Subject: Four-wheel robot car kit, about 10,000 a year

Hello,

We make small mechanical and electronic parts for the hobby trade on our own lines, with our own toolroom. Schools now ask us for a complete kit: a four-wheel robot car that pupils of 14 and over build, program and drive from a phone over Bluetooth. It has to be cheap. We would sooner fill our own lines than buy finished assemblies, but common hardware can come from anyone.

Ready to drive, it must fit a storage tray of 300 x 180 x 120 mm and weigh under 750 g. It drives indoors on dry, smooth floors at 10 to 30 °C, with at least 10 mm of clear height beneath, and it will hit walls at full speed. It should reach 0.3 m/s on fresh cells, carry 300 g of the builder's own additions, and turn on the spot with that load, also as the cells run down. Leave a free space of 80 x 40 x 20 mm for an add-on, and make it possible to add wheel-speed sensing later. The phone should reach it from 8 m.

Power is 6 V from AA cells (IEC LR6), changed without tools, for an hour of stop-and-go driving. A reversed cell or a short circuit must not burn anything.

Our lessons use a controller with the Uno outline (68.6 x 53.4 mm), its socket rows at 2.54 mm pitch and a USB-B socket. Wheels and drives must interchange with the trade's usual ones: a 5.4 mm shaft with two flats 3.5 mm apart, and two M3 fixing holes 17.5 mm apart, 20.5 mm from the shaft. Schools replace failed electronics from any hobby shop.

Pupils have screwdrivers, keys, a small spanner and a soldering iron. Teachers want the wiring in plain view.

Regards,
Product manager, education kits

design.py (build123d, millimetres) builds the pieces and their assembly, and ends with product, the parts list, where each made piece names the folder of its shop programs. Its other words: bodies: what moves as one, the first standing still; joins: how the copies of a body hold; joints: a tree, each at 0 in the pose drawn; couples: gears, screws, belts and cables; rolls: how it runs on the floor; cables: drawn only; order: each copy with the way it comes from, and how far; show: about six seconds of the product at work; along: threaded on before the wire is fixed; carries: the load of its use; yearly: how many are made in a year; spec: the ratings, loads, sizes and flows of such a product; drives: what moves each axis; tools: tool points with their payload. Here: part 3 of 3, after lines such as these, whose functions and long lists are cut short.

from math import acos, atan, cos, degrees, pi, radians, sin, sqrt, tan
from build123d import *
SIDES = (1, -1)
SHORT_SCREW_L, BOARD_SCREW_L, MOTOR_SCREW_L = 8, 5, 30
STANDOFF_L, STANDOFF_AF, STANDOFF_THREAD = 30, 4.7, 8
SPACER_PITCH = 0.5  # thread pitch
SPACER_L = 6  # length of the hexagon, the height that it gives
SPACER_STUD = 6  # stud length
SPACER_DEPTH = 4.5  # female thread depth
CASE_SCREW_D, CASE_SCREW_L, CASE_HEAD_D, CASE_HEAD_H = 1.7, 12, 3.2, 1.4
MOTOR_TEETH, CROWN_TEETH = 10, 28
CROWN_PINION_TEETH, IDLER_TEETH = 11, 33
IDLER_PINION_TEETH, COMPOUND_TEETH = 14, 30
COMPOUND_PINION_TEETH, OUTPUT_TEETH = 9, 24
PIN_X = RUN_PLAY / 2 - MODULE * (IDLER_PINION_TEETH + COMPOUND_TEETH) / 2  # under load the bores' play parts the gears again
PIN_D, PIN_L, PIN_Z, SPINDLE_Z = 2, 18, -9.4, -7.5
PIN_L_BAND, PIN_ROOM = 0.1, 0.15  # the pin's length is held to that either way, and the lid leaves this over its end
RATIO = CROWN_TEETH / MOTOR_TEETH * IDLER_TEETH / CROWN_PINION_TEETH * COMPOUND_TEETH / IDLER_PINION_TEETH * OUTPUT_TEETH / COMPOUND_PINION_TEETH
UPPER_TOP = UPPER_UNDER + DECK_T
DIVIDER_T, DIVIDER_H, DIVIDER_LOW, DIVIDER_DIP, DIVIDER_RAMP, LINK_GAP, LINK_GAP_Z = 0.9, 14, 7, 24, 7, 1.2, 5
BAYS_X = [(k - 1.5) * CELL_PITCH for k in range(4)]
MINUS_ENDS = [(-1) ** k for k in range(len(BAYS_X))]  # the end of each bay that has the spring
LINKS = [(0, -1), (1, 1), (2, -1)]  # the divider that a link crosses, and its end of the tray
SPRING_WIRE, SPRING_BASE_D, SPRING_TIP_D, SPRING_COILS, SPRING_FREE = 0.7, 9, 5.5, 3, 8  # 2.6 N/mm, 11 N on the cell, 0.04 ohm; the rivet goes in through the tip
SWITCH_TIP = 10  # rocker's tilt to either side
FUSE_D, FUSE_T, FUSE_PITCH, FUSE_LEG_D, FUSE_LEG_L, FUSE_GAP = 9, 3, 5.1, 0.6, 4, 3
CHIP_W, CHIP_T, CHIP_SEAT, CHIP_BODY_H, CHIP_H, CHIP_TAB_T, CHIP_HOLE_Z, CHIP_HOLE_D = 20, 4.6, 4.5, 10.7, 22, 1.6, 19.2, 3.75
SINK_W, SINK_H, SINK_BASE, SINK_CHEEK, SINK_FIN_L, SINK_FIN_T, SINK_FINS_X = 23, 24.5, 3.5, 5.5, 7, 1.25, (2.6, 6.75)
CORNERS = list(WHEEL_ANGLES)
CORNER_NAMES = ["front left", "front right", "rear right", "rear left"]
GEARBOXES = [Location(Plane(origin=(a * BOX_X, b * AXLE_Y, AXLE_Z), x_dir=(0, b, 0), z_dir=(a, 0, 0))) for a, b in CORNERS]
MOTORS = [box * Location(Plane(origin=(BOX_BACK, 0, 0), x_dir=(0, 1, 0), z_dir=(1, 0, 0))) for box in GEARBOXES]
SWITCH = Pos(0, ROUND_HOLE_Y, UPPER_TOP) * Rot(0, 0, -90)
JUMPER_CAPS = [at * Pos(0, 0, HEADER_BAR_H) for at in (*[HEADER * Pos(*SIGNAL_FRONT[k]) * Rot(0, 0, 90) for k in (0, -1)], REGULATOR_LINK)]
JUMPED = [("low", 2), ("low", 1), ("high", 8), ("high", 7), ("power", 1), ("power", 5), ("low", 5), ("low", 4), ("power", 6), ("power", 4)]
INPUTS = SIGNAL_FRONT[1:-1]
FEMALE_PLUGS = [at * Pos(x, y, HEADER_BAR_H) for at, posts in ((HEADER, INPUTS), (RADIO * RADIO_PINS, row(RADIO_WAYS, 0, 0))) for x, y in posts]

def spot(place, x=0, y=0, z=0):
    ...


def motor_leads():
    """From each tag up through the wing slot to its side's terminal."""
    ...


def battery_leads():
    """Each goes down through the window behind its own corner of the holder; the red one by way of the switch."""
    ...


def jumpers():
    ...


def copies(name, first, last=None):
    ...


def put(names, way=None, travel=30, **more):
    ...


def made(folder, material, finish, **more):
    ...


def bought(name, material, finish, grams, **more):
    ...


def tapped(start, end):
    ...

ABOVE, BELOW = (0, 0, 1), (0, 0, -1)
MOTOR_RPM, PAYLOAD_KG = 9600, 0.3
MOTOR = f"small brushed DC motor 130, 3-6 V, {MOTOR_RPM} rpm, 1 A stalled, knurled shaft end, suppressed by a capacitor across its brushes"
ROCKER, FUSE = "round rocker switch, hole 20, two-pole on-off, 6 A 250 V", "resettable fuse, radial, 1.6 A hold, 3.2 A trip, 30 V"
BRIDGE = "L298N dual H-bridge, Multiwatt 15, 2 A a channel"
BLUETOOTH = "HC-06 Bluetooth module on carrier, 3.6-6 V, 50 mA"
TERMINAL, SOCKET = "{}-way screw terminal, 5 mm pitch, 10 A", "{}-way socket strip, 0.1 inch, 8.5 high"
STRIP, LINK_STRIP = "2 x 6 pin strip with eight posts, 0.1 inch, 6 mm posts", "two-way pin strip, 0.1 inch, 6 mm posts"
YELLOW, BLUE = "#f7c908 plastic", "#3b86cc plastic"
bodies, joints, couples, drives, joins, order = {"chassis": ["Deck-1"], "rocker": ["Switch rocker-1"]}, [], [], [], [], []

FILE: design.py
for n, (corner, (a, b), box, motor) in enumerate(zip(CORNER_NAMES, CORNERS, GEARBOXES, MOTORS), 1):
    out, back = (a, 0, 0), (0, -b, 0)
    stages = [("wheel", ["Wheel hub", "Tyre", "Output gear", "Spindle", "Inner shaft", "Encoder disc"], spot(box), (1, 0, 0)),
              ("compound gear", ["Compound gear"], spot(box, PIN_X), (1, 0, 0)),
              ("idler", ["Idler gear"], spot(box), (1, 0, 0)),
              ("crown", ["Crown gear"], spot(box, PIN_X), (1, 0, 0)),
              ("rotor", ["Motor rotor", "Motor winding", "Motor pinion"], spot(motor), (0, a * b, 0))]
    for stage, pieces, at, axis in stages:
        bodies[f"{corner} {stage}"] = [f"{piece}-{n}" for piece in pieces]
        joints.append({"name": f"{corner} {stage}", "type": "hinge", "on": "chassis", "moves": f"{corner} {stage}", "at": list(at), "axis": axis})
    meshes = [("Compound gear", "Output gear", OUTPUT_TEETH / COMPOUND_PINION_TEETH), ("Idler gear", "Compound gear", COMPOUND_TEETH / IDLER_PINION_TEETH),
              ("Crown gear", "Idler gear", IDLER_TEETH / CROWN_PINION_TEETH), ("Motor pinion", "Crown gear", CROWN_TEETH / MOTOR_TEETH)]
    for slow, fast, (pinion_of, wheel_of, ratio) in zip(stages, stages[1:], meshes):
        couples.append({"follows": f"{corner} {fast[0]}", "drive": f"{corner} {slow[0]}", "ratio": -ratio, "between": [f"{pinion_of}-{n}", f"{wheel_of}-{n}"]})
    # Torque and speed are the gearmotor's own ratings, at 6 V. On four new cells behind the bridge it reaches 0.05 N m and about half the speed: see the rails
    drives.append({"joint": f"{corner} wheel", "by": [f"Motor can-{n}", f"Motor rotor-{n}"], "rated": 0.078, "peak": 0.118, "speed": MOTOR_RPM * 6 / RATIO, "brake": False})
    joins += [[f"{one}-{n}", f"{other}-{n}", how] for one, other, how in [
        ("Gear pin", "Gearbox base", "press"), ("Spindle", "Inner shaft", "press"), ("Spindle", "Output gear", "press"), ("Motor pinion", "Motor rotor", "press"),
        ("Motor strap", "Gearbox base", "snap"), ("Motor strap", "Gearbox lid", "snap"), ("Encoder disc", "Inner shaft", "press"), ("Wheel hub", "Output gear", "press"), ("Tyre", "Wheel hub", "press")]]  # the tyre is stretched over the rim's flanges
    order += [
        {"group": f"motor {n}", "steps": [put([f"Motor {part}-{n}" for part in ("can", "magnets", "end cap", "rotor", "winding")] + copies("Motor brush", 2 * n - 1, 2 * n)), put(f"Motor pinion-{n}", (0, b, 0), 10)]},
        {"group": f"gearmotor {n}", "steps": [
            put(f"Gearbox base-{n}"), *[put(f"{piece}-{n}", out) for piece in ("Gear pin", "Inner shaft", "Spindle", "Crown gear", "Idler gear", "Compound gear", "Output gear", "Gearbox lid")],
            put(copies("Case screw", 2 * n - 1, 2 * n), (-a, 0, 0), 20), put(f"@motor {n}", back), put(f"Motor strap-{n}", back), put(f"Encoder disc-{n}", (-a, 0, 0), 10)]},
        {"group": f"wheel {n}", "steps": [put(f"Wheel hub-{n}"), put(f"Tyre-{n}", out)]}]

joints.append({"name": "power switch", "type": "hinge", "on": "chassis", "moves": "rocker", "at": list(spot(SWITCH)), "axis": [0, 1, 0], "range": [0, 2 * SWITCH_TIP], "holds_by": ["Switch rocker-1", "Switch body-1"]})
socket_of = {"high": "Long socket-1", "low": "Socket-1", "power": "Socket-2", "analogue": "Short socket-1", "usb": "USB socket-1"}
joins += [[name, "Battery tray-1", "stake"] for name in copies("Contact rivet", len(BAYS_X)) + copies("Spring rivet", len(BAYS_X))]
joins += [[f"Spring rivet-{n}", f"Cell spring-{n}", "stake"] for n in range(1, len(BAYS_X) + 1)]  # the spring's eye is clamped under the head
joins += [[name, "Battery tray-1", "snap"] for name in copies("Cell", len(BAYS_X))]
joins += [[name, "Controller board-1", "solder"] for name in socket_of.values()]
joins += [[name, "Driver board-1", "solder"] for name in ("Bridge tab and leads-1", *copies("Supply clamp", 3), *copies("Motor clamp", 4), "Signal posts-1", "Regulator posts-1")]
joins += [["Switch body-1", "Deck-2", "snap"], ["Foam tape-1", "Deck-2", "glue"], ["Radio carrier-1", "Foam tape-1", "glue"]]
joins += [[f"Rivet cover-{n}", f"{'Spring' if minus == end else 'Contact'} rivet-{k}", "press"] for n, end in enumerate(SIDES, 1) for k, minus in enumerate(MINUS_ENDS, 1)]
joins += [[name, "Switch body-1", "solder"] for name in copies("Fuse leg", 2)]
joins += [[f"Male jumper plug-{n}", socket_of[name], "press"] for n, (name, way) in enumerate(JUMPED, 1)]
joins += [[f"Female jumper plug-{n}", "Signal posts-1" if n <= len(INPUTS) else "Radio posts-1", "press"] for n in range(1, len(FEMALE_PLUGS) + 1)]
joins += [[f"Jumper cap-{n}", posts, "press"] for n, posts in enumerate(("Signal posts-1", "Signal posts-1", "Regulator posts-1"), 1)]

order += [
    {"group": "holder", "steps": [
        put("Battery tray-1"), *[put(f"Contact link-{n}", path=[[0, -end * LINK_GAP / 3, 0], [0, 0, 20]]) for n, (k, end) in enumerate(LINKS, 1)],
        put(copies("Lead tag", 2), path=[[0, -LINK_GAP / 3, 0], [0, 0, 20]]),
        *[step for n, end in enumerate(MINUS_ENDS, 1) for step in (
            put(f"Cell spring-{n}", path=[[0, -end * 3, 0], [0, 0, 20]]), put(f"Spring rivet-{n}", (0, -end, 0), 8), put(f"Contact rivet-{n}", (0, end, 0), 6))],
        *[put(f"Rivet cover-{n}", (0, end, 0), 10) for n, end in enumerate(SIDES, 1)]]},
    {"group": "controller", "steps": [put("Controller board-1"), put(list(socket_of.values()), ABOVE, 10)]},
    {"group": "bridge", "steps": [put(["Bridge chip-1", "Bridge tab and leads-1"]), put("Heat sink-1", (0, 1, 0), 15), put("Board screw-9", (0, -1, 0), 15)]},
    {"group": "driver", "steps": [
        put("Driver board-1"), put("@bridge", ABOVE, 10), put(["Supply terminal-1", *copies("Supply clamp", 3)], ABOVE, 10),
        *[put([f"Motor terminal-{n}", *copies("Motor clamp", 2 * n - 1, 2 * n)], ABOVE, 10) for n in (1, 2)],
        *[put([f"{strip} header-1", f"{strip} posts-1"], ABOVE, 10) for strip in ("Signal", "Regulator")], put(copies("Jumper cap", len(JUMPER_CAPS)), ABOVE, 10)]},
    {"group": "upper deck", "steps": [
        put("Deck-2"), put(["Switch body-1", "Switch rocker-1"], ABOVE), put("@holder", ABOVE), put(copies("Tray screw", 2), ABOVE), put(copies("Nut", 9, 10), BELOW, 10),
        put(["Fuse-1", *copies("Fuse leg", 2)], path=[[0, 0, FUSE_LEG_D / 2], [-5, 0, 0]]),
        put(copies("Spacer", 8), ABOVE, 10), put(copies("Nut", 11, 18), BELOW, 10), put("@controller", ABOVE), put("@driver", ABOVE), put(copies("Board screw", 8), ABOVE),
        put("Foam tape-1", ABOVE, 10), put([f"Radio {part}-1" for part in ("carrier", "chips", "aerial", "header", "posts")], ABOVE, 20)]},
    put("Deck-1"), put(copies("Motor tab", 4), BELOW)]
for n, (a, b) in enumerate(CORNERS, 1):
    order += [put(f"@gearmotor {n}", ABOVE, 40), put(f"Motor tab-{n + 4}", (a, 0, 0), 20)]
    for k in (2 * n - 1, 2 * n):
        order += [put(f"Nut-{k}", path=[[0, 0, 1], [-a * 4, 0, 0], [0, 0, 30]]), put(f"Motor screw-{k}", (a, 0, 0), 35)]
order += [put(copies("Standoff", 6), ABOVE), put(copies("Short screw", 6), BELOW, 15), put("@upper deck", ABOVE, 40), put(copies("Short screw", 7, 12), ABOVE, 15),
          *[put(f"@wheel {n}", (a, 0, 0)) for n, (a, b) in enumerate(CORNERS, 1)],
          *[put(name, ABOVE, 10) for name in copies("Male jumper plug", len(JUMPED)) + copies("Female jumper plug", len(INPUTS))],
          *[put(name, (0, -1, 0), 8) for name in copies("Female jumper plug", len(INPUTS) + 1, len(FEMALE_PLUGS))],
          put(copies("Cell", 4), ABOVE, 20)]

product = {
    "name": "Four-wheel skid-steer robot car kit with Bluetooth control",
    "yearly": 10000,
    "pieces": {
        "Deck": made("deck", "acrylic", "clear"),
        "Motor tab": made("motor_tab", "acrylic", "clear"),
        "Gearbox base": made("gearbox_base", "ABS", "#f6d91e plastic"),
        "Gearbox lid": made("gearbox_lid", "ABS", "#f6d91e plastic"),
        "Motor pinion": made("motor_pinion", "acetal (POM)", "white plastic"),
        "Crown gear": made("crown_gear", "PA6", "#efe6d2 plastic"),
        "Idler gear": made("idler_gear", "acetal (POM)", "white plastic"),
        "Compound gear": made("compound_gear", "PA6", "#efe6d2 plastic"),
        "Output gear": made("output_gear", "acetal (POM)", "white plastic"),
        "Inner shaft": made("inner_shaft", "acetal (POM)", "white plastic"),
        "Motor strap": made("motor_strap", "LDPE", "#e6e8e6 plastic", flexible=True),
        "Encoder disc": made("encoder_disc", "ABS", "#2b2b2e plastic"),
        "Wheel hub": made("wheel_hub", "ABS", YELLOW),
        "Tyre": made("tyre", "rubber NR", "black rubber"),
        "Battery tray": made("battery_tray", "PP", "black plastic"),
        "Contact link": made("contact_link", "brass C260", "nickel"),
        "Lead tag": made("lead_tag", "brass C260", "tin"),
        "Controller board": made("controller_board", "FR4", "#1570b4 plastic"),
        "Driver board": made("driver_board", "FR4", "#cf2b20 plastic"),
        "Heat sink": made("heat_sink", "aluminium 6063-T6", "black anodised", threads=[tapped([0, 0, CHIP_HOLE_Z], [0, SINK_BASE, CHIP_HOLE_Z])]),
        "Foam tape": made("foam_tape", "foam", "white foam"),
        "Rivet cover": made("rivet_cover", "LDPE", "black plastic"),
        "Standoff": bought("hexagon standoff M3 x 30, female-female, 4.7 across flats, brass", "brass", "brass", 4,
                           threads=[tapped([0, 0, 0], [0, 0, STANDOFF_THREAD]), tapped([0, 0, STANDOFF_L], [0, 0, STANDOFF_L - STANDOFF_THREAD])]),
        "Spacer": bought("male-female hexagon standoff M3 x 6 + 6, 5.5 across flats, brass", "brass", "brass", 1.41,
                         threads=[tapped([0, 0, SPACER_L], [0, 0, SPACER_L - SPACER_DEPTH]), {**tapped([0, 0, -1.5 * SPACER_PITCH], [0, 0, -SPACER_STUD]), "male": True}]),
        "Short screw": {"bought": f"ISO7045 M3x{SHORT_SCREW_L}"},
        "Board screw": {"bought": f"ISO7045 M3x{BOARD_SCREW_L}"},
        "Motor screw": {"bought": f"ISO7045 M3x{MOTOR_SCREW_L}"},
        "Tray screw": {"bought": f"ISO10642 M3x{SHORT_SCREW_L}"},
        "Case screw": {"bought": f"TAPPING {CASE_SCREW_D}x{CASE_SCREW_L}"},
        "Nut": {"bought": "ISO4032 M3"},
        "Gear pin": bought(f"toy gear pin {PIN_D} h8 x {PIN_L} +-{PIN_L_BAND}, steel, ground, ends chamfered", "steel", "steel", 0.44),  # lightly pressed, and shut in between two blind holes
        "Spindle": bought(f"toy axle {PIN_D} x {PIN_L}, steel, knurled at both ends", "steel", "steel", 0.44),
        "Motor can": bought(MOTOR, "steel", "zinc steel", 5.5),
        "Motor magnets": bought(MOTOR, "ferrite", "dark grey paint", 4),
        "Motor end cap": bought(MOTOR, "pa6", "black plastic", 1),
        "Motor brush": bought(MOTOR, "phosphor bronze", "copper", 0.1),
        "Motor rotor": bought(MOTOR, "steel", "steel", 4.8),
        "Motor winding": bought(MOTOR, "copper", "copper", 1.6),
        "Contact rivet": bought("tubular rivet 2.5 x 0.4 x 3, domed head 4, brass", "brass", "brass", 0.12, set=True),
        "Spring rivet": bought("tubular rivet 2.5 x 0.4 x 3.5, domed head 4, brass", "brass", "brass", 0.13, set=True),
        "Cell spring": bought(f"conical contact spring for AA cells, with rivet eye, {SPRING_WIRE} music wire, nickel-plated, free length {SPRING_FREE}", "spring steel", "nickel", 0.28, flexible=True),
        "Cell": bought("alkaline cell AA (LR6), 1.5 V 2.5 Ah", "steel", "#1d1d21 paint", 23),
        "Switch body": bought(ROCKER, "pa6", "black plastic", 4.1),
        "Fuse": bought(FUSE, "epoxy", "#d9a21f plastic", 0.5),
        "Fuse leg": bought(FUSE, "copper", "tin", 0.02),
        "Switch rocker": bought(ROCKER, "pc", "black plastic", 1.6),
        "Long socket": bought(SOCKET.format(10), "pbt", "black plastic", 0.8),
        "Socket": bought(SOCKET.format(8), "pbt", "black plastic", 0.65),
        "Short socket": bought(SOCKET.format(6), "pbt", "black plastic", 0.5),
        "USB socket": bought("USB-B socket, right-angled, through-hole", "steel", "nickel", 3.5),
        "Bridge chip": bought(BRIDGE, "epoxy", "black plastic", 1.2),
        "Bridge tab and leads": bought(BRIDGE, "copper", "tin", 4.5),
        "Supply terminal": bought(TERMINAL.format(3), "pa66", BLUE, 0.8),
        "Supply clamp": bought(TERMINAL.format(3), "brass", "tin", 0.6),
        "Motor terminal": bought(TERMINAL.format(2), "pa66", BLUE, 0.5),
        "Motor clamp": bought(TERMINAL.format(2), "brass", "tin", 0.6),
        "Signal header": bought(STRIP, "pbt", "black plastic", 0.27),
        "Signal posts": bought(STRIP, "brass", "tin", 0.32),
        "Regulator header": bought(LINK_STRIP, "pbt", "black plastic", 0.05),
        "Regulator posts": bought(LINK_STRIP, "brass", "tin", 0.08),
        "Jumper cap": bought("jumper cap, two-way, 2.54 mm, 3 A", "pbt", "black plastic", 0.1),
        "Radio carrier": bought(BLUETOOTH, "FR4", "#4f7fae paint", 2.2),
        "Radio chips": bought(BLUETOOTH, "epoxy", "#6d6d70 plastic", 0.4),
        "Radio aerial": bought(BLUETOOTH, "copper", "gold", 0.02),
        "Radio header": bought(BLUETOOTH, "pbt", "black plastic", 0.1),
        "Radio posts": bought(BLUETOOTH, "brass", "tin", 0.2),
        "Male jumper plug": bought("jumper wire plug, male, 2.54 mm, 3 A", "pa66", "black plastic", 0.15),
        "Female jumper plug": bought("jumper wire plug, female, 2.54 mm, 3 A", "pa66", "black plastic", 0.15),
    },
    "bodies": bodies,
    "joins": joins,
    "joints": joints,
    "couples": couples,
    "drives": drives,
    "rolls": {"along": [0, -1, 0], "wheels": [[f"{corner} wheel", f"Tyre-{n}"] for n, corner in enumerate(CORNER_NAMES, 1)]},
    # Rails: 6 V from four AA cells, through a pole of the switch, the fuse and the other pole to the driver's supply terminal.
    #   The source has 0.85 ohm (cells 0.6, springs 0.16, fuse 0.05, leads and switch 0.04), and the bridge drops about 2 V.
    #   Driving: 0.9 A at 5.2 V. All four motors stalled: 1.8 A at 4.5 V, and 0.049 N m a wheel; a spin on the spot takes 0.028, or 0.041 with the payload.
    #   At 1.3 V a cell a stall leaves 3.8 V and 0.035 N m: the car then spins only when empty, and the program must ramp its starts.
    #   A short circuit draws 7 A from new cells and 4 A from part-used ones, and trips the fuse.
    #   5 V, 0.15 A, from the driver's 0.5 A low-dropout regulator, 0.2 V under the rail where that sags: for the bridge's logic,
    #   and by two jumpers from the driver's 5 V terminal for the controller and the radio. The controller's VIN is left free, so its jack reaches neither cells nor motors.
    # Right motors: in parallel on bridge channel A (2 A), by four leads to the right terminal; D5 and D6 give its PWM, one for each way.
    # Left motors: in parallel on channel B (2 A), by four leads to the left terminal; D9 and D10 give its PWM. Caps hold both enables high.
    # Radio: four jumpers, for 5 V, ground, its TX to D2, and its RX from D3, brought down to 3.3 V by two resistors in the jumpers; D0 and D1 stay free for USB.
    # The switch cuts drives and logic. The kit has no brakes, and no sensors at its discs.
    "cables": [*motor_leads(), *battery_leads(), *jumpers()],
    "order": order,
    "show": [{"move": {"power switch": 2 * SWITCH_TIP}, "seconds": 0.4}, {"move": {"roll": 400}, "seconds": 2}, {"move": {"roll": -150}, "seconds": 2}, {"move": {"roll": 0}, "seconds": 1.2}],
    "tools": [{"on": "Deck-2", "at": [0, 0, UPPER_TOP], "payload_kg": PAYLOAD_KG}],
    "carries": [{"on": ["Deck-2"], "newtons": 10 * PAYLOAD_KG}],
    "spec": {"grams": 670, "size": [160, 260, None], "volts": 6, "watts": 5, "run_hours": 1},
}
